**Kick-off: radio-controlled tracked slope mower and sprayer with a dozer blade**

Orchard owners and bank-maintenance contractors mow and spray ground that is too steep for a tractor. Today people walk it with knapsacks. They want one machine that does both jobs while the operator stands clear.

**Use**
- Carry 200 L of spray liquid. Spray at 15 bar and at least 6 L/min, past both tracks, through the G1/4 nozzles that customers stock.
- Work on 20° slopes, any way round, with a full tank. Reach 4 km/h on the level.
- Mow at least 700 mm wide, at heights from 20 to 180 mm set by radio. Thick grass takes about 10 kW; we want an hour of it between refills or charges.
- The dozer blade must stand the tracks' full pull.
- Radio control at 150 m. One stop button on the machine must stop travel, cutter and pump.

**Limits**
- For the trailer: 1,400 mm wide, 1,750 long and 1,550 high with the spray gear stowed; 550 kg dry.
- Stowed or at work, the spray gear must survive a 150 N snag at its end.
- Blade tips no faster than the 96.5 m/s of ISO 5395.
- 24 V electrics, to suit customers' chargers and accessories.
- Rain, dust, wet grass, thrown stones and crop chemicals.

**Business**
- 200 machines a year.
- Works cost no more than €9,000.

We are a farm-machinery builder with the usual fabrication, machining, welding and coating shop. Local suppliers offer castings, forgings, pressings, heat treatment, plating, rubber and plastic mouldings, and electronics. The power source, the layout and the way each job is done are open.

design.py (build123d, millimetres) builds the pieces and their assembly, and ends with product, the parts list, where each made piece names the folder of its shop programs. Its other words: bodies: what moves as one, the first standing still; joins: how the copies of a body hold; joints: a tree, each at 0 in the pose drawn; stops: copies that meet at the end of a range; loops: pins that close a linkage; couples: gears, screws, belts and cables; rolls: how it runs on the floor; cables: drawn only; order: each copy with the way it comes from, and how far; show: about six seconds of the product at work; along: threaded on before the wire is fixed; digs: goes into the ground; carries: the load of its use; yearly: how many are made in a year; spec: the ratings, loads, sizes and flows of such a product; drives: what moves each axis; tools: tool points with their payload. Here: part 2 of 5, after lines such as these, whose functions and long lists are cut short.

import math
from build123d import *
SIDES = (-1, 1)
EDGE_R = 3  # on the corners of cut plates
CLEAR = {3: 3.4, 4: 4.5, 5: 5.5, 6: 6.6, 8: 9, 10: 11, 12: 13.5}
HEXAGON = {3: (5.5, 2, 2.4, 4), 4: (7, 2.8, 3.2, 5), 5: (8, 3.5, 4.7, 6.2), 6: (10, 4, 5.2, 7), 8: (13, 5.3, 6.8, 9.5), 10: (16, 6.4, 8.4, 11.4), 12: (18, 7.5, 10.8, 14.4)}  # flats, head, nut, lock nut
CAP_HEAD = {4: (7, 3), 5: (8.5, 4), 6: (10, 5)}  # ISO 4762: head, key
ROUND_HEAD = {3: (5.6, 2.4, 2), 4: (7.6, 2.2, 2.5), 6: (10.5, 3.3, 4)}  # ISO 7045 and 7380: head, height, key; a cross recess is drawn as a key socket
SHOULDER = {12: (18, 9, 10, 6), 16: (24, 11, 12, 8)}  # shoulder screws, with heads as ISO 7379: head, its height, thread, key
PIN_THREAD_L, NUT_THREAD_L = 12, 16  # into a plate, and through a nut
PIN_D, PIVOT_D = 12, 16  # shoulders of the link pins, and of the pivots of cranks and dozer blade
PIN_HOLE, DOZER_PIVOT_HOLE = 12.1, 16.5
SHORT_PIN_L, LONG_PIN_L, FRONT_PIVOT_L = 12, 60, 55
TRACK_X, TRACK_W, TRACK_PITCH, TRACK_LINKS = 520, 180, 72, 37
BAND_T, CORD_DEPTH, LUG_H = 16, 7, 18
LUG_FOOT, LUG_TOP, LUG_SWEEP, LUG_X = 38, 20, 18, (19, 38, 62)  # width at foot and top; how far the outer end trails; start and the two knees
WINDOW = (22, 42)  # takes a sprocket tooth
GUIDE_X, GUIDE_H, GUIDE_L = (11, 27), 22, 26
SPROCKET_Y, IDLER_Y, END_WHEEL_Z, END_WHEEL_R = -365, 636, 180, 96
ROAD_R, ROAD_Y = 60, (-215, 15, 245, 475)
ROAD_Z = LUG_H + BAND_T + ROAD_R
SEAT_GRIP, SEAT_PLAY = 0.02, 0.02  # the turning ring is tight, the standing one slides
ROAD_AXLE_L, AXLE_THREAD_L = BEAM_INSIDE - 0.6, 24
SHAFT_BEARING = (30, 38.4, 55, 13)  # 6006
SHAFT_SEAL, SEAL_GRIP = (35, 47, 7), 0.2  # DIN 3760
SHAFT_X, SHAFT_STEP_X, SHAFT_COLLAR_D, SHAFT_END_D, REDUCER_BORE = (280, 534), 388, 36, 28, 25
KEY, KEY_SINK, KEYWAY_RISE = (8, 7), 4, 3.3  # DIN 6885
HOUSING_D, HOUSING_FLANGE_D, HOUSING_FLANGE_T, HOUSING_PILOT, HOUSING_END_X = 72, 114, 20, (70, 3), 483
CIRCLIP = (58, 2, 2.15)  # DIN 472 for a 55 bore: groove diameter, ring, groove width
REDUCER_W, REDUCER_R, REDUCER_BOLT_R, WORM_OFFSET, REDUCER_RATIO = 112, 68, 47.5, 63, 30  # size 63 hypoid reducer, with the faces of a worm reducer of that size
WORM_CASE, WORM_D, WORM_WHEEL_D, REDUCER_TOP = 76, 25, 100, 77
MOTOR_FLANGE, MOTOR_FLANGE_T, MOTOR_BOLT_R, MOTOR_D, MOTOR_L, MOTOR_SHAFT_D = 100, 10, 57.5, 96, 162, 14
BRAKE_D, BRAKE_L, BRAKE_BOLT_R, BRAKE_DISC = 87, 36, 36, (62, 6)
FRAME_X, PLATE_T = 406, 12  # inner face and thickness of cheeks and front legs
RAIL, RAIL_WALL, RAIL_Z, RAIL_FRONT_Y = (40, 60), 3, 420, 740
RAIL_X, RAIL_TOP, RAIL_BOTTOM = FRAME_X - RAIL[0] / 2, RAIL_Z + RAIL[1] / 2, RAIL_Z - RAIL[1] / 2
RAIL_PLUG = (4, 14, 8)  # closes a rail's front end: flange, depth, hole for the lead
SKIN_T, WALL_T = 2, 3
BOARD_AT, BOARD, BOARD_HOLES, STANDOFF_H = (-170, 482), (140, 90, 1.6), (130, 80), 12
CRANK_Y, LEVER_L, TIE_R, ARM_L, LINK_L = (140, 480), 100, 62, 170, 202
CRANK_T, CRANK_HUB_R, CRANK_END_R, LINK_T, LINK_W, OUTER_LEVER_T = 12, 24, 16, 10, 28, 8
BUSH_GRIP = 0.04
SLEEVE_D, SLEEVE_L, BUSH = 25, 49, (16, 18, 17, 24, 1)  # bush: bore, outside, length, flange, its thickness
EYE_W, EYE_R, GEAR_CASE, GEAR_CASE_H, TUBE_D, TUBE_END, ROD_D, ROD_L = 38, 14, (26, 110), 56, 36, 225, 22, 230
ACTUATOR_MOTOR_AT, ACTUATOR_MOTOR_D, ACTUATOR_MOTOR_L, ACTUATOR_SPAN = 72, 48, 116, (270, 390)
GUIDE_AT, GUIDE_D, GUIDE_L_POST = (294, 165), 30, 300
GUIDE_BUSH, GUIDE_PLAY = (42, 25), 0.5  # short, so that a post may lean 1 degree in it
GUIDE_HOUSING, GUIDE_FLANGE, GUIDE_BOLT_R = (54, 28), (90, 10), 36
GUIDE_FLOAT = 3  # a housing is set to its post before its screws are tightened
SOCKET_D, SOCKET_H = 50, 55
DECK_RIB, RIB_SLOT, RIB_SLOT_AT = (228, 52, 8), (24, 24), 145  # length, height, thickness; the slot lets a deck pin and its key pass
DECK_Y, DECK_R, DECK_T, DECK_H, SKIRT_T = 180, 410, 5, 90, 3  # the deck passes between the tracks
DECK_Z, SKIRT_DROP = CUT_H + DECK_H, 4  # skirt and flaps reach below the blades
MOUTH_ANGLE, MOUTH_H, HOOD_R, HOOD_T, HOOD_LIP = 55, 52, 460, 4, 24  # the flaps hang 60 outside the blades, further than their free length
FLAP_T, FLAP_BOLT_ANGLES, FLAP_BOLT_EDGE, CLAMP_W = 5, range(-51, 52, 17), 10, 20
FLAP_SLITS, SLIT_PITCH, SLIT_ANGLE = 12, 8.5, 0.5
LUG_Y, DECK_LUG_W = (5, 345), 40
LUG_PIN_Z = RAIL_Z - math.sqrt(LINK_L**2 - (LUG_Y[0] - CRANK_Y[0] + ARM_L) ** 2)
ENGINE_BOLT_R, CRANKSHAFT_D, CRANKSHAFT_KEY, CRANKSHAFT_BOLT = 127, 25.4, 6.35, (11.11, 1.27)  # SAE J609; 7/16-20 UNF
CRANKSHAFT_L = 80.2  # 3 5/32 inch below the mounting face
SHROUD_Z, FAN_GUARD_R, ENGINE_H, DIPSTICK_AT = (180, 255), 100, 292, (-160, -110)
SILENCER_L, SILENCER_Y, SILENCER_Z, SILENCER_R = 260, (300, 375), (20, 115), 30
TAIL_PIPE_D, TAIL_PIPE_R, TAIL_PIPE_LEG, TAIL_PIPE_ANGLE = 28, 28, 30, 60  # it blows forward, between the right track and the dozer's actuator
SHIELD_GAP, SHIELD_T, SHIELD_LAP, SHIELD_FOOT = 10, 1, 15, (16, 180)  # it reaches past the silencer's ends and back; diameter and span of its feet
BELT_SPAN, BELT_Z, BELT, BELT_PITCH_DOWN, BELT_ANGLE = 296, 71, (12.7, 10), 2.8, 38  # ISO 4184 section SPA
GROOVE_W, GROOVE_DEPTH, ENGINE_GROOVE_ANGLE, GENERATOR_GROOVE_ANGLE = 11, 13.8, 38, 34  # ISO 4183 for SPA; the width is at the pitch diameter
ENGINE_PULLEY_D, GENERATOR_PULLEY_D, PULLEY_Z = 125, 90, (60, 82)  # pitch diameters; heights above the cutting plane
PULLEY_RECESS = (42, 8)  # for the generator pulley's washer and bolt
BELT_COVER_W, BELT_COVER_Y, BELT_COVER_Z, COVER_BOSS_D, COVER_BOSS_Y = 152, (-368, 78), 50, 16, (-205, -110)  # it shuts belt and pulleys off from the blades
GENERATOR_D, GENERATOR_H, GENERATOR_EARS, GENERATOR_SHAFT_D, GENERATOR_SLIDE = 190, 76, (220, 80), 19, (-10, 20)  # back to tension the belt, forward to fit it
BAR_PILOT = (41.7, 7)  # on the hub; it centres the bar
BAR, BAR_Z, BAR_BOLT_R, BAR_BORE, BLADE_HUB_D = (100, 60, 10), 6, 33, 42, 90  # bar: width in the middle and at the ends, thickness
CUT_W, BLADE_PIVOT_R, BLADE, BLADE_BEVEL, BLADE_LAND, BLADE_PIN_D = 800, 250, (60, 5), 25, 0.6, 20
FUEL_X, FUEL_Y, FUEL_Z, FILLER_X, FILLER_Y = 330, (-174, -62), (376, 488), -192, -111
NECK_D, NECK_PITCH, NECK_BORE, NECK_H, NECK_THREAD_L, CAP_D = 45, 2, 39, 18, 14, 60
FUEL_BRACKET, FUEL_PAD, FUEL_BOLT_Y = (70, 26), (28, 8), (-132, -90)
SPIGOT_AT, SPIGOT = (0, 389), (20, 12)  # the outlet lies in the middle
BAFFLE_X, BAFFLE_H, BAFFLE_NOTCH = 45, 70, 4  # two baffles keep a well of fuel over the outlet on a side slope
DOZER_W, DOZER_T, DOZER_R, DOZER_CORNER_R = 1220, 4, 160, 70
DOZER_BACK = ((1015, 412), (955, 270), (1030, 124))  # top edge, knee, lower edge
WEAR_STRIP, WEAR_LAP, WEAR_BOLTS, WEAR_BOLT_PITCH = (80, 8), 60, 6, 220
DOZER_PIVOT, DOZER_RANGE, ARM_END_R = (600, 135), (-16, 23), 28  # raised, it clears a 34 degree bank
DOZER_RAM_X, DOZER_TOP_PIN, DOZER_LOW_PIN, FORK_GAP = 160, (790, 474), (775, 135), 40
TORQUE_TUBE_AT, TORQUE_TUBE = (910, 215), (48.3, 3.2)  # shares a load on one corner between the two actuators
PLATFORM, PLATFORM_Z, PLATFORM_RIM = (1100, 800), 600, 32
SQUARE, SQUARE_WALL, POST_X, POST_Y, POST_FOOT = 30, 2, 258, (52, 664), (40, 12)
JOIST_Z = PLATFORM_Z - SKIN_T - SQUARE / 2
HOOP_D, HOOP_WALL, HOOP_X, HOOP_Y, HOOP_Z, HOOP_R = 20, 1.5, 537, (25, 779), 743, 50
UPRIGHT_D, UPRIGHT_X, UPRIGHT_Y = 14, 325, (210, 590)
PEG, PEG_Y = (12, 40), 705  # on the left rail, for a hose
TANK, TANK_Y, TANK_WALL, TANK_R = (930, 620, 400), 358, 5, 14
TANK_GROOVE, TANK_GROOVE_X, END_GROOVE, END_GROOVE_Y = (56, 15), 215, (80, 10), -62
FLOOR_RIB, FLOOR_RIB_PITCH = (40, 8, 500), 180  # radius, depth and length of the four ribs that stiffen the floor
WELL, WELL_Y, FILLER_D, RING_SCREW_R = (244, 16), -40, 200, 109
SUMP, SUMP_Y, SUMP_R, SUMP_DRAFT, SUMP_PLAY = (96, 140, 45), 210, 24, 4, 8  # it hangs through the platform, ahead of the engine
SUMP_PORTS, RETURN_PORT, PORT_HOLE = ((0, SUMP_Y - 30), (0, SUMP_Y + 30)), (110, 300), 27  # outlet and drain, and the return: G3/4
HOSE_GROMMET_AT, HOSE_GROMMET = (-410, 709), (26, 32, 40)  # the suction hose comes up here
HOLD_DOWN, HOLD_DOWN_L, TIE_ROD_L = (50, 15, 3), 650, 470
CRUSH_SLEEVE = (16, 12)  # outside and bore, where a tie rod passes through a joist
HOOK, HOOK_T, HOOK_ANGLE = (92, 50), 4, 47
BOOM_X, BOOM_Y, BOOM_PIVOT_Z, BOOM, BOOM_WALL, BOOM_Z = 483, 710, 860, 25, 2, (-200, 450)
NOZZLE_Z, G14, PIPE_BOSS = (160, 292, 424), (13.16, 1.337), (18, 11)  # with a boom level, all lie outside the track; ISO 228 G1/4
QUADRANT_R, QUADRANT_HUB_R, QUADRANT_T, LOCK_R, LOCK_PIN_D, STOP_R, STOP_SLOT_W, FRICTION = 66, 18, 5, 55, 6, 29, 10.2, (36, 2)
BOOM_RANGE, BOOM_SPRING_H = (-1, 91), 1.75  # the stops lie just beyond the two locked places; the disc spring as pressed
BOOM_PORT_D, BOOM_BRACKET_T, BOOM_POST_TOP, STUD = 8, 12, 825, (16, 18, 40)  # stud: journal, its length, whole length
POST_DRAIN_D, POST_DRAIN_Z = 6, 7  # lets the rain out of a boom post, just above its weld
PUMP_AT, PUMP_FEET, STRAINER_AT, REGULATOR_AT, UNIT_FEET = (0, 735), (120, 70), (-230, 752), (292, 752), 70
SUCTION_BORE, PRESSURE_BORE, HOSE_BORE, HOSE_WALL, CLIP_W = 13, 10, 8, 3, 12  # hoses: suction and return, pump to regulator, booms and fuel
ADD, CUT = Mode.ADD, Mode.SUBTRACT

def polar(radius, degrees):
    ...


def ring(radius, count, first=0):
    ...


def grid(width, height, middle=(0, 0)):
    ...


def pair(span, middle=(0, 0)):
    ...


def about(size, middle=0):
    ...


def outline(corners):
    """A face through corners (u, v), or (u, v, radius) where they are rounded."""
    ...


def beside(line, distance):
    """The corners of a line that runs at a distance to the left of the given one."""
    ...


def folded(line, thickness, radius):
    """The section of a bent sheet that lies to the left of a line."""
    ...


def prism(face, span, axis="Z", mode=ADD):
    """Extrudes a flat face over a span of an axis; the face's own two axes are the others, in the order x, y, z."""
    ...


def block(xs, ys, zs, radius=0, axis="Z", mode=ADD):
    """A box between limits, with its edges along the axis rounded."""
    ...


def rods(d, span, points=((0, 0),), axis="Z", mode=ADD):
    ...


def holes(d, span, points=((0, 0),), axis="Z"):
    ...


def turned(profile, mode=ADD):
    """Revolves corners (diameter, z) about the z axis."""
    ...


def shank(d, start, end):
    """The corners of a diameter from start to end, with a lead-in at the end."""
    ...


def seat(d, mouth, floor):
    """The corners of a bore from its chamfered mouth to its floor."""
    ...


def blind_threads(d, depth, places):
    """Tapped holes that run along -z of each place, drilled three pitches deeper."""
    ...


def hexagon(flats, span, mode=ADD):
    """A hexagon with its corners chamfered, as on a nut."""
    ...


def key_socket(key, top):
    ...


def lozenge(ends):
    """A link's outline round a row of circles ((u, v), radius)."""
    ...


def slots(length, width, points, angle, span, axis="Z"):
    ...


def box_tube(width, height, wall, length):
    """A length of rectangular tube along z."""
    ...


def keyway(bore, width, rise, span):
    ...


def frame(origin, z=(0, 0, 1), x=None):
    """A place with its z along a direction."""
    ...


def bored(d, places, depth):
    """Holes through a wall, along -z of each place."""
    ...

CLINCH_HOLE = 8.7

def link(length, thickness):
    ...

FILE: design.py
def make_drop_link():
    with BuildPart() as drop:
        link(LINK_L, LINK_T)
    return drop.part


def make_guide_post():
    with BuildPart() as post:
        turned([(0, 0), *shank(GUIDE_D, 1, 0)[:0:-1], (GUIDE_D, GUIDE_L_POST - 2), (GUIDE_D - 4, GUIDE_L_POST), (0, GUIDE_L_POST)])
        blind_threads(12, AXLE_THREAD_L, [frame((0, 0, 0), (0, 0, -1))])
    return post.part


def make_guide_bush():
    """Lies captive between its housing and the guide bracket."""
    (outside, length), bore = GUIDE_BUSH, GUIDE_D + GUIDE_PLAY
    with BuildPart() as bush:
        turned([*shank(outside, 0, -length)[:0:-1], *shank(outside, -length, 0)[1:], *seat(bore, 0, -length)[:2], *seat(bore, -length, 0)[1::-1]])
    return bush.part


def make_bush_housing():
    """Hangs under the guide bracket."""
    (outside, length), (flange, flange_t), floor = GUIDE_HOUSING, GUIDE_FLANGE, -GUIDE_BUSH[1] - 0.2
    with BuildPart() as housing:
        inside = [*seat(GUIDE_BUSH[0] + 0.1, 0, floor), (GUIDE_D + GUIDE_FLOAT, floor), (GUIDE_D + GUIDE_FLOAT, -length)]
        turned([*shank(outside, -flange_t, -length)[::-1], *shank(flange, -flange_t, 0), *inside])
        holes(6, (-flange_t, 0), ring(GUIDE_BOLT_R, 4, 45))
    return housing.part


# ---------------------------------------------------------------- deck and cutter

GENERATOR_BOLTS = grid(*GENERATOR_EARS, (0, -BELT_SPAN))
GUIDES_ON_DECK = pair(2 * GUIDE_AT[0], (0, GUIDE_AT[1] - DECK_Y))
SKIRT_H = DECK_H - DECK_T
HOOD_TOP = MOUTH_H + HOOD_T
# the front hood's lip stands up from its roof; the rear one's hangs down, to pass under the control box. Of each: its lower edge, and its bolts
LIP_Z = (MOUTH_H, HOOD_TOP - HOOD_LIP)
FLAP_BOLT_Z = (LIP_Z[0] + HOOD_LIP - FLAP_BOLT_EDGE, LIP_Z[1] + FLAP_BOLT_EDGE)


def radial(radius, angle, z):
    """On a cylinder about z, at an angle from +y, with z pointing outward."""
    return frame((*polar(radius, 90 + angle), z), (*polar(1, 90 + angle), 0), (0, 0, 1))


def curved(radius, thickness, angle, zs, mode=ADD, middle=0):
    """A rolled strip outside a radius, over an angle to each side of a middle that is counted from +y."""
    section = outline([(radius, zs[0]), (radius + thickness, zs[0]), (radius + thickness, zs[1]), (radius, zs[1])])
    revolve(Plane.XZ.rotated((0, 0, 90 + middle - angle)) * section, Axis.Z, 2 * angle, mode=mode)


def make_deck_plate():
    span, travel, middle = (0, DECK_T), GENERATOR_SLIDE[1] - GENERATOR_SLIDE[0], sum(GENERATOR_SLIDE) / 2
    with BuildPart() as deck:
        rods(2 * DECK_R, span)
        holes(60, span)
        holes(CLEAR[10], span, ring(ENGINE_BOLT_R, 4, 45))
        holes(CLEAR[12], span, GUIDES_ON_DECK)
        slots(travel, CLEAR[8], [(x, y + middle) for x, y in GENERATOR_BOLTS], 90, span)  # the generator slides back to tension its belt
        slots(travel, 36, [(0, middle - BELT_SPAN)], 90, span)
    return deck.part


def make_deck_skirt():
    """Half of the ring, cut away in the middle where the grass goes in or out."""
    with BuildPart() as skirt:
        curved(DECK_R - SKIRT_T, SKIRT_T, 90, (-SKIRT_DROP, SKIRT_H))
        curved(DECK_R - 2 * SKIRT_T, 3 * SKIRT_T, MOUTH_ANGLE, (-SKIRT_DROP, MOUTH_H), CUT)
    return skirt.part


def make_hood_roof():
    with BuildPart() as roof:
        curved(DECK_R, HOOD_R - SKIRT_T - DECK_R, MOUTH_ANGLE, (0, HOOD_T))
    return roof.part


def make_hood_cheek():
    """Closes an end of a hood; x points away from the crankshaft."""
    with BuildPart() as cheek:
        prism(outline([(DECK_R, -SKIRT_DROP), (HOOD_R, -SKIRT_DROP, 10), (HOOD_R, HOOD_TOP), (DECK_R, HOOD_TOP)]), (0, HOOD_T))
    return cheek.part


def flap_holes(radius, z, depth):
    bored(7, [radial(radius, a, z) for a in FLAP_BOLT_ANGLES], depth)


def make_hood_lip():
    """z = 0 is its row of bolts."""
    with BuildPart() as lip:
        curved(HOOD_R - SKIRT_T, SKIRT_T, MOUTH_ANGLE, (FLAP_BOLT_EDGE - HOOD_LIP, FLAP_BOLT_EDGE))
        flap_holes(HOOD_R, 0, SKIRT_T)
    return lip.part


def flap(end):
    """A curtain, slit up to its lip into fingers that swing with the grass."""
    curved(HOOD_R, FLAP_T, MOUTH_ANGLE, (-SKIRT_DROP, LIP_Z[end] + HOOD_LIP))
    for k in range(FLAP_SLITS):
        curved(HOOD_R - FLAP_T, 3 * FLAP_T, SLIT_ANGLE / 2, (-SKIRT_DROP, LIP_Z[end] - 2), CUT, (k - (FLAP_SLITS - 1) / 2) * SLIT_PITCH)
    flap_holes(HOOD_R + FLAP_T, FLAP_BOLT_Z[end], FLAP_T)


def make_debris_flap():
    with BuildPart() as front:
        flap(0)
    return front.part


def make_rear_flap():
    with BuildPart() as rear:
        flap(1)
    return rear.part


def make_flap_clamp():
    with BuildPart() as clamp:
        curved(HOOD_R + FLAP_T, SKIN_T, MOUTH_ANGLE, about(CLAMP_W))
        flap_holes(HOOD_R + FLAP_T + SKIN_T, 0, SKIN_T)
    return clamp.part


def make_belt_cover():
    """A pan whose rim bears on the deck plate; only the hub's neck passes through it."""
    (rear, front), half, rim, inset = BELT_COVER_Y, BELT_COVER_W / 2, SKIRT_H - BELT_COVER_Z, 2 * WALL_T + 0.5
    with BuildPart() as cover:
        prism(folded([(rear, rim), (rear, 0), (front, 0), (front, rim)], WALL_T, WALL_T), about(BELT_COVER_W - 2 * inset), "X")
        prism(folded([(-half, rim), (-half, 0), (half, 0), (half, rim)], WALL_T, WALL_T), (rear + inset, front - inset), "Y")
        holes(BLADE_HUB_D + 4, (0, WALL_T))
        holes(CLEAR[8], (0, WALL_T), [(0, y) for y in COVER_BOSS_Y])
    return cover.part


COVER_BOSS_L = SKIRT_H - BELT_COVER_Z - WALL_T


def make_cover_boss():
    """Welded under the deck plate, inside the belt's loop."""
    with BuildPart() as boss:
        rods(COVER_BOSS_D, (0, COVER_BOSS_L))
        holes(8, (0, COVER_BOSS_L))
    return boss.part


def make_deck_rib():
    """From a post's socket to the deck's rim."""
    length, height, thickness = DECK_RIB
    with BuildPart() as rib:
        prism(outline([(0, 0), (length, 0), (length, 16, EDGE_R), (length - 45, height, 20), (0, height)]), about(thickness))
        slots(*RIB_SLOT, [(RIB_SLOT_AT, round(LUG_PIN_Z - DECK_Z))], 0, about(thickness))
    return rib.part


def make_deck_lug():
    foot, half = DECK_Z - LUG_PIN_Z, DECK_LUG_W / 2
    with BuildPart() as lug:
        prism(outline([(-half, foot), (half, foot), (half - 4, CRANK_END_R, 14), (4 - half, CRANK_END_R, 14)]), (0, CRANK_T))
        holes(SHOULDER[PIN_D][2], (0, CRANK_T))
    return lug.part


def make_post_socket():
    with BuildPart() as socket:
        turned([(GUIDE_D + 0.2, 0), *shank(SOCKET_D, 0, SOCKET_H), *seat(GUIDE_D + 0.2, SOCKET_H, 0)[:2]])
    return socket.part


def pulley_rim(pitch_d, angle):
    """From the lower edge to the upper one, with the belt's groove."""
    outside, flank = pitch_d + 2 * BELT_PITCH_DOWN, math.tan(math.radians(angle / 2))
    half = GROOVE_W / 2 + BELT_PITCH_DOWN * flank
    floor = half - GROOVE_DEPTH * flank
    groove = [(outside, BELT_Z - half), (outside - 2 * GROOVE_DEPTH, BELT_Z - floor), (outside - 2 * GROOVE_DEPTH, BELT_Z + floor), (outside, BELT_Z + half)]
    return [*shank(outside, BELT_Z, PULLEY_Z[0])[:0:-1], *groove, *shank(outside, BELT_Z, PULLEY_Z[1])[1:]]


BAR_TOP = BAR_Z + BAR[2]
HUB_FOOT = BAR_TOP - BAR_PILOT[1]
PULLEY_SEAT_Z = PULLEY_Z[0] + PULLEY_RECESS[1]
CRANKSHAFT_KEY_RISE, GENERATOR_KEY = 3, (6, 2.8)


def make_blade_hub():
    """Carries the bar below and drives the generator; z is the height above the cutting plane."""
    with BuildPart() as hub:
        bore = [*seat(CRANKSHAFT_D + SEAT_PLAY, PULLEY_Z[1], 0)[:2], (CRANKSHAFT_D + SEAT_PLAY, HUB_FOOT)]
        turned([*shank(BAR_PILOT[0], BAR_TOP, HUB_FOOT)[::-1], *shank(BLADE_HUB_D, PULLEY_Z[0], BAR_TOP)[::-1], *pulley_rim(ENGINE_PULLEY_D, ENGINE_GROOVE_ANGLE), *bore])
        keyway(CRANKSHAFT_D, CRANKSHAFT_KEY, CRANKSHAFT_KEY_RISE, (HUB_FOOT, PULLEY_Z[1]))
        blind_threads(10, 20, [frame((*p, BAR_TOP), (0, 0, -1)) for p in ring(BAR_BOLT_R, 4, 45)])
    return hub.part


def make_generator_pulley():
    with BuildPart() as pulley:
        recess = [(GENERATOR_SHAFT_D, PULLEY_SEAT_Z), *seat(PULLEY_RECESS[0], PULLEY_Z[0], PULLEY_SEAT_Z)[::-1]]
        turned([*pulley_rim(GENERATOR_PULLEY_D, GENERATOR_GROOVE_ANGLE), *seat(GENERATOR_SHAFT_D, PULLEY_Z[1], 0)[:2], *recess])
        keyway(GENERATOR_SHAFT_D, *GENERATOR_KEY, PULLEY_Z)
    return pulley.part


def make_carrier_bar():
    with BuildPart() as bar:
        prism(lozenge([((-BLADE_PIVOT_R, 0), BAR[1] / 2), ((0, 0), BAR[0] / 2), ((BLADE_PIVOT_R, 0), BAR[1] / 2)]), (0, BAR[2]))
        holes(BAR_BORE, (0, BAR[2]))
        holes(CLEAR[10], (0, BAR[2]), ring(BAR_BOLT_R, 4, 45))
        holes(12.5, (0, BAR[2]), pair(2 * BLADE_PIVOT_R))
    return bar.part


BLADE_TIP = round(math.sqrt((CUT_W / 2) ** 2 - (BLADE[0] / 2) ** 2)) - BLADE_PIVOT_R


def make_swing_blade():
    """Its bevelled edge leads as the cutter turns clockwise, seen from above."""
    half, run = BLADE[0] / 2, (BLADE[1] - BLADE_LAND) / math.tan(math.radians(BLADE_BEVEL))
    with BuildPart() as blade:
        prism(outline([(-half, -half, 20), (BLADE_TIP, -half), (BLADE_TIP, half, EDGE_R), (-half, half, 20)]), (0, BLADE[1]))
        prism(outline([(-half, BLADE_LAND), (run - half, BLADE[1]), (-half, BLADE[1])]), (-half, BLADE_TIP), "X", CUT)
        holes(BLADE_PIN_D + 0.4, (0, BLADE[1]))
    return blade.part


# ---------------------------------------------------------------- fuel tank

FUEL_FLOOR = FUEL_Z[0] + SKIN_T


def make_fuel_tank_shell():
    """Top, rear wall and bottom."""
    (rear, front), (low, top) = FUEL_Y, FUEL_Z
    with BuildPart() as shell:
        prism(folded([(front, top), (rear, top), (rear, low), (front, low)], SKIN_T, SKIN_T), about(2 * FUEL_X), "X")
        holes(NECK_BORE, (top - SKIN_T, top), [(FILLER_X, FILLER_Y)])
    return shell.part


def make_fuel_tank_front():
    """Its two legs close the shell's ends."""
    inside, rear, front = (FUEL_Z[0] + SKIN_T, FUEL_Z[1] - SKIN_T), FUEL_Y[0] + SKIN_T, FUEL_Y[1]
    with BuildPart() as wall:
        prism(folded([(FUEL_X, rear), (FUEL_X, front), (-FUEL_X, front), (-FUEL_X, rear)], SKIN_T, SKIN_T), inside)
        fillet(wall.edges().filter_by(Axis.X).group_by(Axis.Y)[0], SKIN_T)
        holes(SPIGOT[1], (front - SKIN_T, front), [SPIGOT_AT], "Y")
        for s in SIDES:
            block(about(SKIN_T + 0.3, s * BAFFLE_X), (front - SKIN_T, front), (FUEL_FLOOR + BAFFLE_NOTCH - 0.2, FUEL_FLOOR + BAFFLE_H + 0.2), mode=CUT)
    return wall.part


def make_fuel_baffle():
    """Its front edge passes through the tank's front and is welded from outside."""
    rear, front, top, sill = FUEL_Y[0] + SKIN_T, FUEL_Y[1], FUEL_FLOOR + BAFFLE_H, FUEL_FLOOR + BAFFLE_NOTCH
    with BuildPart() as baffle:
        prism(outline([(rear, FUEL_FLOOR, SKIN_T), (front - BAFFLE_NOTCH, FUEL_FLOOR), (front - BAFFLE_NOTCH, sill), (front, sill), (front, top), (rear, top)]), about(SKIN_T))
    return baffle.part


def make_filler_neck():
    with BuildPart() as neck:
        turned([(NECK_BORE, 0), *shank(NECK_D, 0, NECK_H), (NECK_BORE, NECK_H)])
    return neck.part


def make_fuel_spigot():
    """Tapped G1/4 for the fuel tap."""
    with BuildPart() as spigot:
        turned([(G14[0], 0), *shank(SPIGOT[0], 0, SPIGOT[1]), (G14[0], SPIGOT[1])])
    return spigot.part


def make_fuel_bracket():
    width, height = FUEL_BRACKET
    with BuildPart() as bracket:
        prism(folded([(0, height), (0, 0), (RAIL_X - FUEL_X + 12, 0)], WALL_T, WALL_T), about(width), "Y")
        holes(CLEAR[6] + 0.4, (0, WALL_T), [(RAIL_X - FUEL_X, y - FILLER_Y) for y in FUEL_BOLT_Y])
    return bracket.part


def make_fuel_pad():
    """Welded on a frame rail, whose wall is too thin for a thread."""
    with BuildPart() as pad:
        block(about(FUEL_PAD[0]), about(FUEL_BRACKET[0]), (0, FUEL_PAD[1]), EDGE_R)
        holes(6, (0, FUEL_PAD[1]), [(0, y - FILLER_Y) for y in FUEL_BOLT_Y])
    return pad.part


# ---------------------------------------------------------------- dozer blade

WEAR_BOLT_X = [(k - (WEAR_BOLTS - 1) / 2) * WEAR_BOLT_PITCH for k in range(WEAR_BOLTS)]


def on_blade(x, out):
    """On the wear strip's row of bolts, from the blade's back, with z pointing forward and y to the lower edge."""
    knee, low = Vector(x, *DOZER_BACK[1]), Vector(x, *DOZER_BACK[2])
    down = (low - knee).normalized()
    return frame(low - down * WEAR_LAP / 2, (0, -down.Z, down.Y)) * Pos(0, 0, out)


def make_wear_strip():
    """The blade's replaceable lower edge."""
    with BuildPart() as strip:
        block(about(DOZER_W), (-WEAR_LAP / 2, WEAR_STRIP[0] - WEAR_LAP / 2), (0, WEAR_STRIP[1]), EDGE_R)
        holes(CLEAR[10], (0, WEAR_STRIP[1]), [(x, 0) for x in WEAR_BOLT_X])
    return strip.part


def make_dozer_blade():
    top, knee = Vector(0, *DOZER_BACK[0]), Vector(0, *DOZER_BACK[1])
    with BuildPart() as blade:
        prism(folded(DOZER_BACK, DOZER_T, DOZER_R), about(DOZER_W), "X")
        corners = blade.edges().filter_by(lambda e: abs(e.length - DOZER_T) < 0.01 and (e.center() - top).dot(knee - top) < 1)
        fillet(corners, DOZER_CORNER_R)
        bored(CLEAR[10], [on_blade(x, DOZER_T) for x in WEAR_BOLT_X], DOZER_T)
    return blade.part


def behind_blade(corners, pin, hole):
    """A plate whose front edge follows the blade's back."""
    top, knee, low = DOZER_BACK
    prism(outline(corners), (0, LINK_T))
    prism(outline([top, (*knee, DOZER_R + DOZER_T), low, (low[0] + 100, low[1]), (low[0] + 100, top[1])]), (0, LINK_T), mode=CUT)
    holes(hole, (0, LINK_T), [pin])


def make_push_arm():
    y, z = DOZER_PIVOT
    with BuildPart() as arm:
        behind_blade([(y - ARM_END_R, z + ARM_END_R - 4, 24), (y - ARM_END_R, z - ARM_END_R - 4, 24), (860, 165, 60), (1040, 150), (1040, 340), (860, 255, 60)], DOZER_PIVOT, DOZER_PIVOT_HOLE)
    return arm.part


def make_blade_rib():
    y, z = DOZER_LOW_PIN
    with BuildPart() as rib:
        behind_blade([(y - 22, z + 14, 18), (y - 22, z - 26, 18), (900, 160, 60), (1040, 150), (1040, 320), (890, 265, 30)], DOZER_LOW_PIN, PIN_HOLE)
        holes(TORQUE_TUBE[0] + 0.3, (0, LINK_T), [TORQUE_TUBE_AT])
    return rib.part


ARM_X = FRAME_X - (SHORT_PIN_L + LINK_T) / 2


def make_torque_tube():
    """From one push arm to the other, through the ribs."""
    with BuildPart() as tube:
        rods(TORQUE_TUBE[0], about(2 * ARM_X))
        holes(TORQUE_TUBE[0] - 2 * TORQUE_TUBE[1], about(2 * ARM_X))
    return tube.part


# ---------------------------------------------------------------- spray module

TANK_TOP = PLATFORM_Z + TANK[2]
TIE_RODS = [(s * TANK_GROOVE_X, y) for s in SIDES for y in POST_Y]
UPRIGHTS = [*[(s * UPRIGHT_X, y) for y in HOOP_Y for s in SIDES], *[(s * HOOP_X, y) for s in SIDES for y in UPRIGHT_Y]]
PUMP_BOLTS = grid(*PUMP_FEET, PUMP_AT)
FITTING_SCREWS = [(x, y + s * UNIT_FEET / 2) for x, y in (STRAINER_AT, REGULATOR_AT) for s in SIDES]
BEAM_INSET = 3 * SKIN_T
POST_L = JOIST_Z - SQUARE / 2 - RAIL_BOTTOM - POST_FOOT[1]


def make_platform():
    """A tray with its rim folded down; z = 0 is its top."""
    (width, depth), inset = PLATFORM, 2 * SKIN_T + 0.5
    with BuildPart() as tray:
        prism(folded([(depth, -PLATFORM_RIM), (depth, 0), (0, 0), (0, -PLATFORM_RIM)], SKIN_T, SKIN_T), about(width - 2 * inset), "X")
        prism(folded([(width / 2, -PLATFORM_RIM), (width / 2, 0), (-width / 2, 0), (-width / 2, -PLATFORM_RIM)], SKIN_T, SKIN_T), (inset, depth - inset), "Y")
        holes(CLEAR[10], (-SKIN_T, 0), TIE_RODS)
        holes(CLEAR[5], (-SKIN_T, 0), [*PUMP_BOLTS, *FITTING_SCREWS])
        block(about(SUMP[0] + 2 * SUMP_PLAY), about(SUMP[1] + 2 * SUMP_PLAY, TANK_Y + SUMP_Y), (-SKIN_T, 0), SUMP_R + SUMP_PLAY, mode=CUT)
        holes(HOSE_GROMMET[1], (-SKIN_T, 0), [HOSE_GROMMET_AT])
    return tray.part

def make_platform_beam():
    with BuildPart() as beam:
        box_tube(SQUARE, SQUARE, SQUARE_WALL, PLATFORM[1] - 2 * BEAM_INSET)
    return beam.part


def make_platform_joist():
    """The tie rods pass through it in sleeves."""
    half = POST_X - SQUARE / 2
    with BuildPart() as joist:
        box_tube(SQUARE, SQUARE, SQUARE_WALL, 2 * half)
        holes(CRUSH_SLEEVE[0], about(SQUARE), [(0, half + s * TANK_GROOVE_X) for s in SIDES], "Y")
    return joist.part


def make_crush_sleeve():
    """Takes the squeeze of a tie rod's nuts off the joist's walls."""
    with BuildPart() as sleeve:
        rods(CRUSH_SLEEVE[0], (0, SQUARE))
        holes(CRUSH_SLEEVE[1], (0, SQUARE))
    return sleeve.part


def make_platform_outrigger():
    """Two on each side carry the tank, and a third the boom's post."""
    with BuildPart() as outrigger:
        box_tube(SQUARE, SQUARE, SQUARE_WALL, PLATFORM[0] / 2 - BEAM_INSET - POST_X - SQUARE / 2)
    return outrigger.part


def make_platform_post():
    with BuildPart() as post:
        box_tube(SQUARE, SQUARE, SQUARE_WALL, POST_L)
    return post.part


def make_post_foot():
    with BuildPart() as foot:
        block(about(POST_FOOT[0]), about(POST_FOOT[0]), (0, POST_FOOT[1]), EDGE_R)
        holes(12, (0, POST_FOOT[1]))
    return foot.part


HOOP_LEG = (HOOP_Y[1] - HOOP_Y[0]) / 2


def make_guard_rail():
    """Half of the hoop."""
    with BuildPart() as rail:
        with BuildLine() as path:
            FilletPolyline((-HOOP_X, 0), (-HOOP_X, HOOP_LEG), (HOOP_X, HOOP_LEG), (HOOP_X, 0), radius=HOOP_R)
        with BuildSketch(Plane(origin=(-HOOP_X, 0, 0), z_dir=(0, 1, 0))):
            Circle(HOOP_D / 2)
            Circle(HOOP_D / 2 - HOOP_WALL, mode=CUT)
        sweep(path=path.wire())
    return rail.part


UPRIGHT_L = HOOP_Z - HOOP_D / 2 - PLATFORM_Z


def make_rail_upright():
    with BuildPart() as post:
        rods(UPRIGHT_D, (0, UPRIGHT_L))
    return post.part


def make_rail_peg():
    with BuildPart() as peg:
        rods(PEG[0], (0, PEG[1]))
    return peg.part


def tank_form(inset=0):
    """The tank's outside, or a surface that far within it: upright grooves in every wall, ribs and a sump in the floor, and a well for the lid."""
    x, y, flare = TANK[0] / 2, TANK[1] / 2, 6
    (width, depth), (end_width, end_depth) = TANK_GROOVE, END_GROOVE
    long_wall = [p for m in (-TANK_GROOVE_X, 0, TANK_GROOVE_X) for p in ((m - width / 2 - flare, -y), (m - width / 2 + flare, depth - y), (m + width / 2 - flare, depth - y), (m + width / 2 + flare, -y))]
    low, high = about(end_width, END_GROOVE_Y)
    end_wall = [(x, low - flare), (x - end_depth, low + flare), (x - end_depth, high - flare), (x, high + flare)]
    plan = [*long_wall, (x, -y), *end_wall, (x, y), *[(u, -v) for u, v in long_wall[::-1]], (-x, y), *[(-u, v) for u, v in end_wall[::-1]], (-x, -y)]
    moved = beside([plan[-1], *plan, plan[0]], inset)[1:-1]
    convex = [abs(u) == x or abs(v) == y for u, v in plan]
    with BuildPart() as form:
        prism(outline([(*p, TANK_R - inset if k else 6 + inset) for p, k in zip(moved, convex)]), (inset, TANK[2] - inset))
        fillet(form.edges().filter_by(Plane.XY), TANK_R - 4 - inset)
        with BuildPart(mode=Mode.PRIVATE) as well:
            floor = TANK[2] - WELL[1] - inset
            turned([(0, floor), (WELL[0] + inset, floor, 6 + inset), (WELL[0] + inset + 4 * (WELL[1] + inset) / 3, TANK[2]), (0, TANK[2])])
        add(Pos(0, WELL_Y) * well.part, mode=CUT)
        with BuildPart(mode=Mode.PRIVATE) as rib:
            radius, half = FLOOR_RIB[0] + inset, FLOOR_RIB[2] / 2 + inset
            turned([(0, -half), (2 * radius, -half, radius), (2 * radius, half, radius), (0, half)])
        with GridLocations(FLOOR_RIB_PITCH, 0, 4, 1):
            add(frame((0, 0, FLOOR_RIB[1] - FLOOR_RIB[0]), (0, 1, 0), (0, 0, -1)) * rib.part, mode=CUT)
        with BuildSketch(Plane.XY.offset(inset)):
            with Locations((0, SUMP_Y)):
                RectangleRounded(SUMP[0] - 2 * inset, SUMP[1] - 2 * inset, SUMP_R - inset)
        extrude(amount=-SUMP[2], taper=SUMP_DRAFT)
        mouth = form.edges().filter_by(lambda e: abs(e.center().Z - inset) < 0.01 and abs(e.center().X) <= SUMP[0] / 2 and abs(e.center().Y - SUMP_Y) <= SUMP[1] / 2 + 0.01)
        fillet(mouth, 6 + inset)
        fillet(form.edges().group_by(Axis.Z)[0], TANK_R - 4 - inset)
    return form.part


RING_SCREWS = [(u, WELL_Y + v) for u, v in ring(RING_SCREW_R, 6)]
WELL_Z = TANK[2] - WELL[1]


def make_spray_tank():
    with BuildPart() as tank:
        add(tank_form())
        add(tank_form(TANK_WALL), mode=CUT)
        holes(FILLER_D, (WELL_Z - 2 * TANK_WALL, TANK[2]), [(0, WELL_Y)])
        holes(CLEAR[4], (WELL_Z - 2 * TANK_WALL, TANK[2]), RING_SCREWS)
        holes(PORT_HOLE, (TANK[1] / 2 - 2 * TANK_WALL, TANK[1] / 2), [RETURN_PORT], "Y")
        holes(PORT_HOLE, (-SUMP[2], 2 * TANK_WALL - SUMP[2]), SUMP_PORTS)
    return tank.part


def make_hold_down():
    """A channel, open upward; along z, with its back on y = 0."""
    width, height, wall = HOLD_DOWN
    with BuildPart() as bar:
        block(about(width), (0, height), about(HOLD_DOWN_L))
        block(about(width - 2 * wall), (wall, height), about(HOLD_DOWN_L), mode=CUT)
        holes(CLEAR[10], (0, wall), [(0, y - TANK_Y) for y in POST_Y], "Y")
    return bar.part


def make_hose_hook():
    """Lies under the front nut of the left hold-down, and takes the filling hose."""
    (length, width), heel, start = HOOK, -28, 22
    tip = polar(length, HOOK_ANGLE)
    with BuildPart() as hook:
        prism(folded([(heel + tip[0], tip[1]), (heel, 0), (16, 0)], HOOK_T, HOOK_T), (start, start + width), "Y")
        block((-12, 16), (-14, start), (0, HOOK_T))
        fillet(hook.edges().filter_by(lambda e: abs(e.length - HOOK_T) < 0.01 and e.center().Z > tip[1] / 2), width / 2 - 1)
        holes(CLEAR[10], (0, HOOK_T))
    return hook.part


BOOM_FRONT = BOOM / 2
BRACKET_Y = BOOM_FRONT + QUADRANT_T + FRICTION[1]
BOOM_POST_Y = BOOM_Y + BRACKET_Y + BOOM_BRACKET_T + BOOM / 2
BOOM_L = BOOM_Z[1] - BOOM_Z[0] - 2 * SKIN_T
BOOM_START = BOOM_Z[0] + SKIN_T


def make_boom_post():
    with BuildPart() as post:
        box_tube(BOOM, BOOM, BOOM_WALL, BOOM_POST_TOP - PLATFORM_Z)
        holes(POST_DRAIN_D, (0, BOOM_FRONT), [(0, POST_DRAIN_Z)], "Y")
    return post.part


def make_boom_bracket():
    """x points outward from the pivot."""
    foot, reach, half = BOOM_POST_TOP - BOOM_PIVOT_Z - 45, LOCK_R + 13, QUADRANT_HUB_R
    with BuildPart() as bracket:
        prism(outline([(-half, foot, EDGE_R), (half, foot, EDGE_R), (half, half, 12), (-reach, half, 10), (-reach, -half, 10)]), (0, BOOM_BRACKET_T))
        holes(STUD[0], (0, BOOM_BRACKET_T))
        holes(12, (0, BOOM_BRACKET_T), [(-LOCK_R, 0)])  # M12 x 1.5 for the index plunger
        holes(6, (0, BOOM_BRACKET_T), [(-STOP_R, 0)])
    return bracket.part


def make_boom_tube():
    """Closed at both ends, it carries the liquid from the inlet at the pivot to the nozzles."""
    with BuildPart() as tube:
        box_tube(BOOM, BOOM, BOOM_WALL, BOOM_L)
        holes(BOOM_PORT_D, (0, BOOM_FRONT), [(0, z - BOOM_START) for z in NOZZLE_Z], "Y")
        holes(BOOM_PORT_D, (-BOOM_FRONT, 0), [(0, -BOOM_START)], "Y")
    return tube.part


def make_boom_cap():
    with BuildPart() as cap:
        block(about(BOOM), about(BOOM), (0, SKIN_T), 1.5 * BOOM_WALL)
    return cap.part


def make_pipe_boss():
    with BuildPart() as boss:
        turned([(G14[0], 0), *shank(PIPE_BOSS[0], 0, PIPE_BOSS[1]), (G14[0], PIPE_BOSS[1])])
    return boss.part


def make_boom_quadrant():
    """The slot's ends are the boom's stops, and the two holes lock it upright and level. x points outward."""
    with BuildPart() as quadrant:
        prism(outline([(QUADRANT_HUB_R, QUADRANT_HUB_R, QUADRANT_HUB_R), (-QUADRANT_R, QUADRANT_HUB_R, 10), (-QUADRANT_R, -QUADRANT_R, QUADRANT_R), (QUADRANT_HUB_R, -QUADRANT_R, 10)]), (0, QUADRANT_T))
        with BuildSketch():
            SlotArc(Edge.make_three_point_arc(polar(STOP_R, 180 + BOOM_RANGE[0]), polar(STOP_R, 225), polar(STOP_R, 180 + BOOM_RANGE[1])), STOP_SLOT_W)
        extrude(amount=QUADRANT_T, mode=CUT)
        holes(STUD[0] + 0.1, (0, QUADRANT_T))
        holes(LOCK_PIN_D + 0.5, (0, QUADRANT_T), [polar(LOCK_R, 180), polar(LOCK_R, 270)])
    return quadrant.part


def make_boom_stud():
    with BuildPart() as stud:
        turned([(0, 0), (STUD[0] - 0.1, 0), (STUD[0] - 0.1, STUD[1]), *shank(12, STUD[1], STUD[2]), (0, STUD[2])])
    return stud.part


def make_friction_washer():
    with BuildPart() as washer:
        rods(FRICTION[0], (0, FRICTION[1]))
        holes(STUD[0] + 0.5, (0, FRICTION[1]))
    return washer.part


# ---------------------------------------------------------------- standard parts


def screw_shank(d, length):
    tip = min(0.6, 0.12 * d)
    turned([(0, 0), (d, 0), (d, tip - length), (d - 2 * tip, -length), (0, -length)])


def make_hex_bolt(d, length, head=None):
    flats, height = head or HEXAGON[d][:2]
    with BuildPart() as bolt:
        hexagon(flats, (0, height))
        screw_shank(d, length)
    return bolt.part


def make_cap_screw(d, length):
    head, key = CAP_HEAD[d]
    with BuildPart() as screw:
        turned([(0, 0), (head, 0), (head, 0.9 * d), (head - 0.2 * d, d), (0, d)])
        screw_shank(d, length)
        key_socket(key, d)
    return screw.part


def make_round_screw(d, length, head=None):
    across_head, height, key = head or ROUND_HEAD[d]
    with BuildPart() as screw:
        turned([(0, 0), (across_head, 0), (across_head, 0.3 * height), (0.8 * across_head, 0.7 * height), (0.5 * across_head, height), (0, height)])
        screw_shank(d, length)
        key_socket(key, height)
    return screw.part


def make_shoulder_screw(d, length, thread_l=PIN_THREAD_L):
    """The shoulder stands on z = 0, and the thread points down."""
    head, height, thread, key = SHOULDER[d]
    with BuildPart() as screw:
        rods(d - 0.03, (0, length))
        turned([(0, length), *shank(head, length, length + height), (0, length + height)])
        screw_shank(thread, thread_l)
        key_socket(key, length + height)
    return screw.part


def make_nut(d, locking=False):
    flats, _, height, locked = HEXAGON[d]
    with BuildPart() as nut:
        hexagon(flats, (0, height))
        if locking:
            turned([(0, height), (0.94 * flats, height), (0.8 * flats, locked), (0, locked)])
        holes(d, (0, locked))
    return nut.part


def make_ring(bore, outside, width):
    with BuildPart() as washer:
        rods(outside, (0, width))
        holes(bore, (0, width))
    return washer.part


def make_inner_ring(bearing):
    return make_ring(bearing[0], bearing[1], bearing[3])


def make_outer_ring(bearing):
    """With the balls and seals, which stand back from the ring's faces."""
    _, inner, outside, width = bearing
    with BuildPart() as outer:
        turned([(inner + 0.6, 0.5), (outside - 8, 0.5), (outside - 8, 0), (outside, 0), (outside, width), (outside - 8, width), (outside - 8, width - 0.5), (inner + 0.6, width - 0.5)])
    return outer.part


def make_flanged_bush():
    bore, outside, length, flange, flange_t = BUSH
    with BuildPart() as bush:
        rods(outside + BUSH_GRIP, (flange_t - length, 0))
        rods(flange, (0, flange_t))
        holes(bore + 0.05, (-length, flange_t))
    return bush.part


def make_key(width, height, length):
    with BuildPart() as key:
        prism(lozenge([((0, s * (length - width) / 2), width / 2) for s in SIDES]), (0, height), "X")
    return key.part


def make_shaft_seal():
    return make_ring(SHAFT_SEAL[0], SHAFT_SEAL[1] + SEAL_GRIP, SHAFT_SEAL[2])


def make_circlip():
    with BuildPart() as clip:
        rods(CIRCLIP[0], (0, CIRCLIP[1]))
        holes(SHAFT_BEARING[2] - 7, (0, CIRCLIP[1]))
        block((0, CIRCLIP[0]), about(12), (0, CIRCLIP[1]), mode=CUT)
    return clip.part


def make_clinch_nut():
    with BuildPart() as nut:
        turned([(6, -0.9), (CLINCH_HOLE, -0.9), (CLINCH_HOLE, 0), (11, 0), (11, 4), (6, 4)])
    return nut.part


def make_stud(d, length):
    with BuildPart() as stud:
        screw_shank(d, length)
    return stud.part


def make_carriage_bolt(d, length):
    """Its square neck keeps it from turning in a slot."""
    with BuildPart() as bolt:
        turned([(0, 0), (2.5 * d, 0), (2.5 * d, 0.1 * d), (1.8 * d, 0.4 * d), (0.8 * d, 0.55 * d), (0, 0.55 * d)])
        block(about(d + 0.4), about(d + 0.4), (-d / 2, 0))
        screw_shank(d, length)
    return bolt.part


def make_standoff():
    with BuildPart() as standoff:
        hexagon(5.5, (0, STANDOFF_H))
        screw_shank(3, 6)
        holes(3, (STANDOFF_H - 8, STANDOFF_H))
    return standoff.part


def make_disc_spring():
    """DIN 2093 A 25, pressed from 2.05 to 1.75 high, which gives about 2100 N."""
    with BuildPart() as spring:
        turned([(25, 0), (25, 1.5), (12.2, BOOM_SPRING_H), (12.2, BOOM_SPRING_H - 1.5)])
    return spring.part


def make_hose_clip(bore):
    """A worm-drive clip, drawn in one with the end of the hose that it squeezes on a barb."""
    band = bore + 2 * HOSE_WALL + 1.6
    with BuildPart() as clip:
        rods(band, (-CLIP_W, 0))
        rods(7, about(14), [(band / 2 + 2, -CLIP_W / 2)], "Y")
        holes(bore, (-CLIP_W, 0))
    return clip.part


def make_rail_plug():
    """Its shank grips the tube's inside; the ribs are left off."""
    (flange, depth, hole), inside = RAIL_PLUG, [size - 2 * RAIL_WALL + BUSH_GRIP for size in RAIL]
    with BuildPart() as plug:
        block(about(RAIL[0]), about(RAIL[1]), (0, flange), 1.5 * RAIL_WALL)
        block(about(inside[0]), about(inside[1]), (-depth, 0), RAIL_WALL)
        block(about(inside[0] - 4), about(inside[1] - 4), (-depth, 0), 1, mode=CUT)
        holes(hole, (0, flange))
    return plug.part


def make_blade_bolt():
    """Its shoulder carries the blade; z = 0 is the bar's underside."""
    with BuildPart() as bolt:
        hexagon(30, (-BAR_Z - 4, -BAR_Z))
        rods(BLADE_PIN_D, (-BAR_Z, 0))
        turned([(0, 0), *shank(12, 0, 28), (0, 28)])
    return bolt.part


# ---------------------------------------------------------------- bought units: track drive

TRACK_WHEELS = ((SPROCKET_Y, END_WHEEL_Z, END_WHEEL_R), (ROAD_Y[0], ROAD_Z, ROAD_R), (ROAD_Y[-1], ROAD_Z, ROAD_R), (IDLER_Y, END_WHEEL_Z, END_WHEEL_R))


def track_line(out):
    """The arcs and runs round the wheels at a distance outside them, from the top of the sprocket to the rear."""
    leaves = []
    for a, b in zip(TRACK_WHEELS, TRACK_WHEELS[1:] + TRACK_WHEELS[:1]):
        leaves.append(math.degrees(math.atan2(b[1] - a[1], b[0] - a[0]) - math.acos((a[2] - b[2]) / math.dist(a[:2], b[:2]))))
    on = lambda wheel, angle: Vector(wheel[:2]) + Vector(polar(wheel[2] + out, angle))
    edges = []
    for k, wheel in enumerate(TRACK_WHEELS):
        start = leaves[k - 1]
        end = start + (leaves[k] - start) % 360
        edges += [Edge.make_three_point_arc(on(wheel, start), on(wheel, (start + end) / 2), on(wheel, end)), Edge.make_line(on(wheel, end), on(TRACK_WHEELS[(k + 1) % 4], end))]
    return edges


def on_track(links):
    """A place on the cord line so many links from the start, with z pointing out of the band and x across it."""
    edges = track_line(CORD_DEPTH)
    left = links % TRACK_LINKS * sum(e.length for e in edges) / TRACK_LINKS
    while left > edges[0].length:
        left -= edges.pop(0).length
    point, way = edges[0] @ (left / edges[0].length), edges[0] % (left / edges[0].length)
    return frame((0, point.X, point.Y), (0, way.Y, -way.X))


def tread_lug(side):
    """A cranked bar from the middle strip to the edge."""
    def section(width, start, end, z):
        spine = [(start, LUG_SWEEP / 2), (LUG_X[1], LUG_SWEEP / 2), (LUG_X[2], -LUG_SWEEP / 2), (end, -LUG_SWEEP / 2)]
        points = [(side * x, y - width / 2, z) for x, y in spine] + [(side * x, y + width / 2, z) for x, y in spine[::-1]]
        return Wire.make_polygon(points)
    top = BAND_T - CORD_DEPTH + LUG_H
    return Solid.make_loft([section(LUG_FOOT, LUG_X[0] - 2, TRACK_W / 2 - 0.5, 2), section(LUG_TOP, LUG_X[0] + 2, TRACK_W / 2 - 8, top)], ruled=True)


def make_rubber_track():
    """Staggered lugs outside; inside, a pair of guide lugs on each steel core, and a window between the cores."""
    with BuildPart() as guides:
        for s in SIDES:
            prism(outline([(-GUIDE_L / 2, 0), (-GUIDE_L / 4, -CORD_DEPTH - GUIDE_H), (GUIDE_L / 4, -CORD_DEPTH - GUIDE_H), (GUIDE_L / 2, 0)]), sorted(s * x for x in GUIDE_X), "X")
    with BuildPart() as window:
        block(about(WINDOW[0] - 0.4), about(WINDOW[1]), (-BAND_T, BAND_T))
    lugs = {s: tread_lug(s) for s in SIDES}
    with BuildPart() as track:
        prism(Face(Wire(track_line(BAND_T)), [Wire(track_line(0))]), about(TRACK_W), "X")
        add([on_track(k) * window.part for k in range(TRACK_LINKS)], mode=CUT)
        add([*[on_track(k + s / 4) * lugs[s] for k in range(TRACK_LINKS) for s in SIDES], *[on_track(k + 0.5) * guides.part for k in range(TRACK_LINKS)]])
        split(bisect_by=Plane.XY)  # the lugs flatten on the ground
    return track.part


MOTOR_BOLTS = ring(MOTOR_BOLT_R, 4, 45)
REDUCER_SLEEVE = (45, REDUCER_W - 8)


def make_reducer_case():
    """The output runs along z; the input shaft stands along y, ahead of it."""
    worm = [(WORM_OFFSET, 0)]
    with BuildPart() as case:
        rods(2 * REDUCER_R, about(REDUCER_W - 20))
        rods(HOUSING_FLANGE_D, about(REDUCER_W))
        block(about(WORM_CASE, WORM_OFFSET), (-REDUCER_R - 2, REDUCER_TOP), about(WORM_CASE), 14, "Y")
        block(about(MOTOR_FLANGE, WORM_OFFSET), (REDUCER_TOP - MOTOR_FLANGE_T, REDUCER_TOP), about(MOTOR_FLANGE), 6, "Y")
        holes(WORM_WHEEL_D + 6, about(32))
        holes(REDUCER_SLEEVE[0] + 0.2, about(REDUCER_W))
        holes(WORM_D + 0.2, (-REDUCER_R + 8, REDUCER_TOP), worm, "Y")
        holes(WORM_D + 10.2, (REDUCER_TOP - 48.2, REDUCER_TOP - 37.8), worm, "Y")
        holes(60.1, (REDUCER_TOP - 4, REDUCER_TOP), worm, "Y")
        holes(6, (REDUCER_TOP - MOTOR_FLANGE_T - 4, REDUCER_TOP), [(WORM_OFFSET + u, v) for u, v in MOTOR_BOLTS], "Y")
        for s in SIDES:
            holes(HOUSING_PILOT[0], sorted((s * (REDUCER_W / 2 - 4), s * REDUCER_W / 2)))
            holes(8, sorted((s * (REDUCER_W / 2 - 18), s * REDUCER_W / 2)), ring(REDUCER_BOLT_R, 4, 45))
    return case.part


def make_reducer_wheel():
    with BuildPart() as wheel:
        rods(REDUCER_SLEEVE[0], about(REDUCER_SLEEVE[1]))
        rods(WORM_WHEEL_D, about(31.6))
        holes(REDUCER_BORE, about(REDUCER_W))
        keyway(REDUCER_BORE, KEY[0], KEYWAY_RISE, about(REDUCER_W))
    return wheel.part


def make_reducer_worm():
    with BuildPart() as worm:
        rods(WORM_D, (-REDUCER_TOP - REDUCER_R + 8.2, -4.2))
        rods(WORM_D + 10, (-48, -38))  # thrust bearing
        holes(MOTOR_SHAFT_D, (-36, 0))
        keyway(MOTOR_SHAFT_D, 5, 2.3, (-36, 0))
    return worm.part


def make_motor_stator():
    with BuildPart() as stator:
        block(about(MOTOR_FLANGE), about(MOTOR_FLANGE), (0, MOTOR_FLANGE_T), 6)
        rods(60, (-3, 0))
        fins = [(MOTOR_D - 6 * (k in (1, 2)), z + 12 * n) for n in range(9) for k, z in enumerate((30, 30, 35, 35))]
        turned([(0, 0), (MOTOR_D, 0), *fins, (MOTOR_D, MOTOR_L), (0, MOTOR_L)])
        holes(MOTOR_SHAFT_D + 0.2, (-3, MOTOR_L))
        holes(51, (15, MOTOR_L - 25))
        holes(CLEAR[6], (0, MOTOR_FLANGE_T), MOTOR_BOLTS)
        holes(4, (MOTOR_L - 14, MOTOR_L), ring(BRAKE_BOLT_R, 3, 90))
    return stator.part


def make_motor_rotor():
    """Keyed at both ends, for the reducer and for the brake."""
    with BuildPart() as rotor:
        rods(MOTOR_SHAFT_D, (-32, MOTOR_L + 20))
        rods(50, (15.2, MOTOR_L - 25.2))
        for span in ((-30, -8), (MOTOR_L + 2, MOTOR_L + 18)):
            block((0, MOTOR_SHAFT_D / 2 + 2), about(5), span)
    return rotor.part


def make_brake_coil():
    screws = ring(BRAKE_BOLT_R, 3, 90)
    with BuildPart() as coil:
        turned([(25, BRAKE_DISC[1] + 0.2), *shank(BRAKE_D, BRAKE_DISC[1] + 0.2, BRAKE_L), (25, BRAKE_L)])
        rods(8, (0, BRAKE_L), screws)
        holes(4.3, (0, BRAKE_L), screws)
    return coil.part


def make_brake_disc():
    with BuildPart() as disc:
        rods(BRAKE_DISC[0], (0.1, BRAKE_DISC[1]))
        rods(24, (0.1, 18))
        holes(MOTOR_SHAFT_D, (0, 18))
        keyway(MOTOR_SHAFT_D, 5, 2.3, (0, 18))
    return disc.part


# ---------------------------------------------------------------- bought units: actuators, engine, generator


def make_actuator_tube():
    """Along z from the rear pin, which lies along x."""
    with BuildPart() as tube:
        rods(2 * EYE_R, about(EYE_W), axis="X")
        block(about(EYE_W), about(2 * EYE_R), (0, GEAR_CASE[0]))
        rods(TUBE_D, (GEAR_CASE[1], TUBE_END))
        holes(ROD_D + 0.2, (GEAR_CASE[1], TUBE_END))
        holes(PIN_HOLE, about(EYE_W), axis="X")
        rods(2 * EYE_R, GEAR_CASE)
        holes(ROD_D + 0.2, (ACTUATOR_SPAN[0] - ROD_L, GEAR_CASE[1]))
    return tube.part


def make_actuator_gear_case():
    with BuildPart() as case:
        block(about(EYE_W), about(GEAR_CASE_H), GEAR_CASE, 14, "X")
        rods(ACTUATOR_MOTOR_D + 2, (EYE_W / 2, EYE_W / 2 + 26), [(0, ACTUATOR_MOTOR_AT)], "X")
        holes(2 * EYE_R, GEAR_CASE)
    return case.part


def make_actuator_motor():
    end = EYE_W / 2 + ACTUATOR_MOTOR_L
    with BuildPart() as motor:
        rods(ACTUATOR_MOTOR_D, (EYE_W / 2 + 26, end - 6), [(0, ACTUATOR_MOTOR_AT)], "X")
        fillet(motor.edges().group_by(Axis.X)[-1], 5)
        rods(18, (end - 6, end), [(0, ACTUATOR_MOTOR_AT)], "X")
    return motor.part


def make_actuator_rod():
    """Back along -z from the front pin."""
    with BuildPart() as rod:
        rods(ROD_D, (-ROD_L, 0))
        rods(2 * EYE_R, about(EYE_W), axis="X")
        holes(PIN_HOLE, about(EYE_W), axis="X")
    return rod.part


FUEL_INLET, CYLINDER_Z = (118, -112, 130), 110


def make_engine_block():
    """Crankcase with two finned cylinders in a forward V; z = 0 is its mounting face."""
    with BuildPart() as barrel:
        block(about(96), (90, 250), about(96, CYLINDER_Z), 20, "Y")
        for k in range(6):
            block(about(128), about(6, 140 + 20 * k), about(128, CYLINDER_Z), 16, "Y")
        block(about(104), (250, 295), about(104, CYLINDER_Z), 24, "Y")
    with BuildPart() as engine:
        turned([(0, 0), (290, 0), (290, 28), (250, 45), (250, SHROUD_Z[0]), (0, SHROUD_Z[0])])
        add([Rot(0, 0, s * 45) * barrel.part for s in SIDES])
        rods(70, (50, SHROUD_Z[0]), [(150, -30)])  # starter
        rods(76, (-195, -110), [(-20, 70)], "X")  # oil filter
        block((60, 100), (-135, -85), about(40, FUEL_INLET[2]), 6, "X")  # fuel pump
        rods(HOSE_BORE, (100, FUEL_INLET[0]), [FUEL_INLET[1:]], "X")
        rods(20, (20, 230), [DIPSTICK_AT])
        block((DIPSTICK_AT[0], -90), (DIPSTICK_AT[1] - 8, -60), (14, 30))
        holes(35.2, (0, SHROUD_Z[0]))
        holes(10, (0, 26), ring(ENGINE_BOLT_R, 4, 45))
    return engine.part


def make_engine_shroud():
    low, top = SHROUD_Z
    with BuildPart() as shroud:
        prism(outline([(-150, -150, 145), (150, -150, 145), (150, 20, 60), (225, 170, 50), (110, 300, 50), (-110, 300, 50), (-225, 170, 50), (-150, 20, 60)]), SHROUD_Z)
        fillet(shroud.edges().group_by(Axis.Z)[-1], 24)
        block(about(190), (125, 270), (top, top + 22), 40)  # air cleaner
        turned([(0, top), (2 * FAN_GUARD_R + 16, top), (2 * FAN_GUARD_R + 8, top + 12), (2 * FAN_GUARD_R, top + 12), (2 * FAN_GUARD_R, ENGINE_H, 8), (0, ENGINE_H)])
        holes(2 * FAN_GUARD_R - 10, (low, ENGINE_H - 4))
        with BuildSketch(Plane.XY.offset(ENGINE_H - 4)):
            with PolarLocations(0.6 * FAN_GUARD_R, 24):
                Rectangle(0.56 * FAN_GUARD_R, 5)
        extrude(amount=4, mode=CUT)
    return shroud.part


SILENCER_AXIS = (sum(SILENCER_Y) / 2, sum(SILENCER_Z) / 2)


def make_engine_silencer():
    mouth = Vector(SILENCER_L / 2, *SILENCER_AXIS)
    knee = mouth + (TAIL_PIPE_LEG, 0, 0)
    with BuildPart() as silencer:
        block(about(SILENCER_L), SILENCER_Y, SILENCER_Z, SILENCER_R, "X")
        rods(32, (125, SILENCER_Y[0]), [(0, 62)], "Y")
        with BuildLine() as path:
            FilletPolyline(mouth, knee, knee + Vector(polar(TAIL_PIPE_LEG, TAIL_PIPE_ANGLE)), radius=TAIL_PIPE_R)
        with BuildSketch(Plane(origin=mouth, z_dir=(1, 0, 0))):
            Circle(TAIL_PIPE_D / 2)
        sweep(path=path.wire())
    return silencer.part


def make_engine_heat_shield():
    """Stands off the silencer's top and front, and keeps its heat from the tank's sump, valves and hoses."""
    (middle_y, middle_z), (foot_d, span) = SILENCER_AXIS, SHIELD_FOOT
    front, top = SILENCER_Y[1] + SHIELD_GAP, SILENCER_Z[1] + SHIELD_GAP
    with BuildPart() as shield:
        prism(folded([(SILENCER_Y[0] - SHIELD_LAP, top), (front, top), (front, middle_z - SHIELD_LAP)], SHIELD_T, SILENCER_R / 2), about(SILENCER_L + 2 * SHIELD_LAP), "X")
        rods(foot_d, (SILENCER_Z[1], top), pair(span, (0, middle_y)))
        rods(foot_d, (SILENCER_Y[1], front), pair(span, (0, middle_z)), "Y")
    return shield.part


def make_engine_dipstick():
    with BuildPart() as cap:
        rods(44, (230, 250), [DIPSTICK_AT])
        fillet(cap.edges().group_by(Axis.Z)[-1], 7)
    return cap.part


def make_engine_crankshaft():
    """With its flywheel and key."""
    end, shoulder = -CRANKSHAFT_L, PULLEY_Z[1] - DECK_H
    with BuildPart() as shaft:
        turned([(0, end), *shank(CRANKSHAFT_D, shoulder, end)[::-1], (35, shoulder), (35, SHROUD_Z[0] + 0.3), (2 * FAN_GUARD_R - 14, SHROUD_Z[0] + 0.3), (2 * FAN_GUARD_R - 14, ENGINE_H - 4.3), (0, ENGINE_H - 4.3)])
        block((0, CRANKSHAFT_D / 2 + CRANKSHAFT_KEY_RISE - 0.3), about(CRANKSHAFT_KEY), (end + 4, shoulder - 2))
        holes(CRANKSHAFT_BOLT[0], (end, end + 32))
    return shaft.part
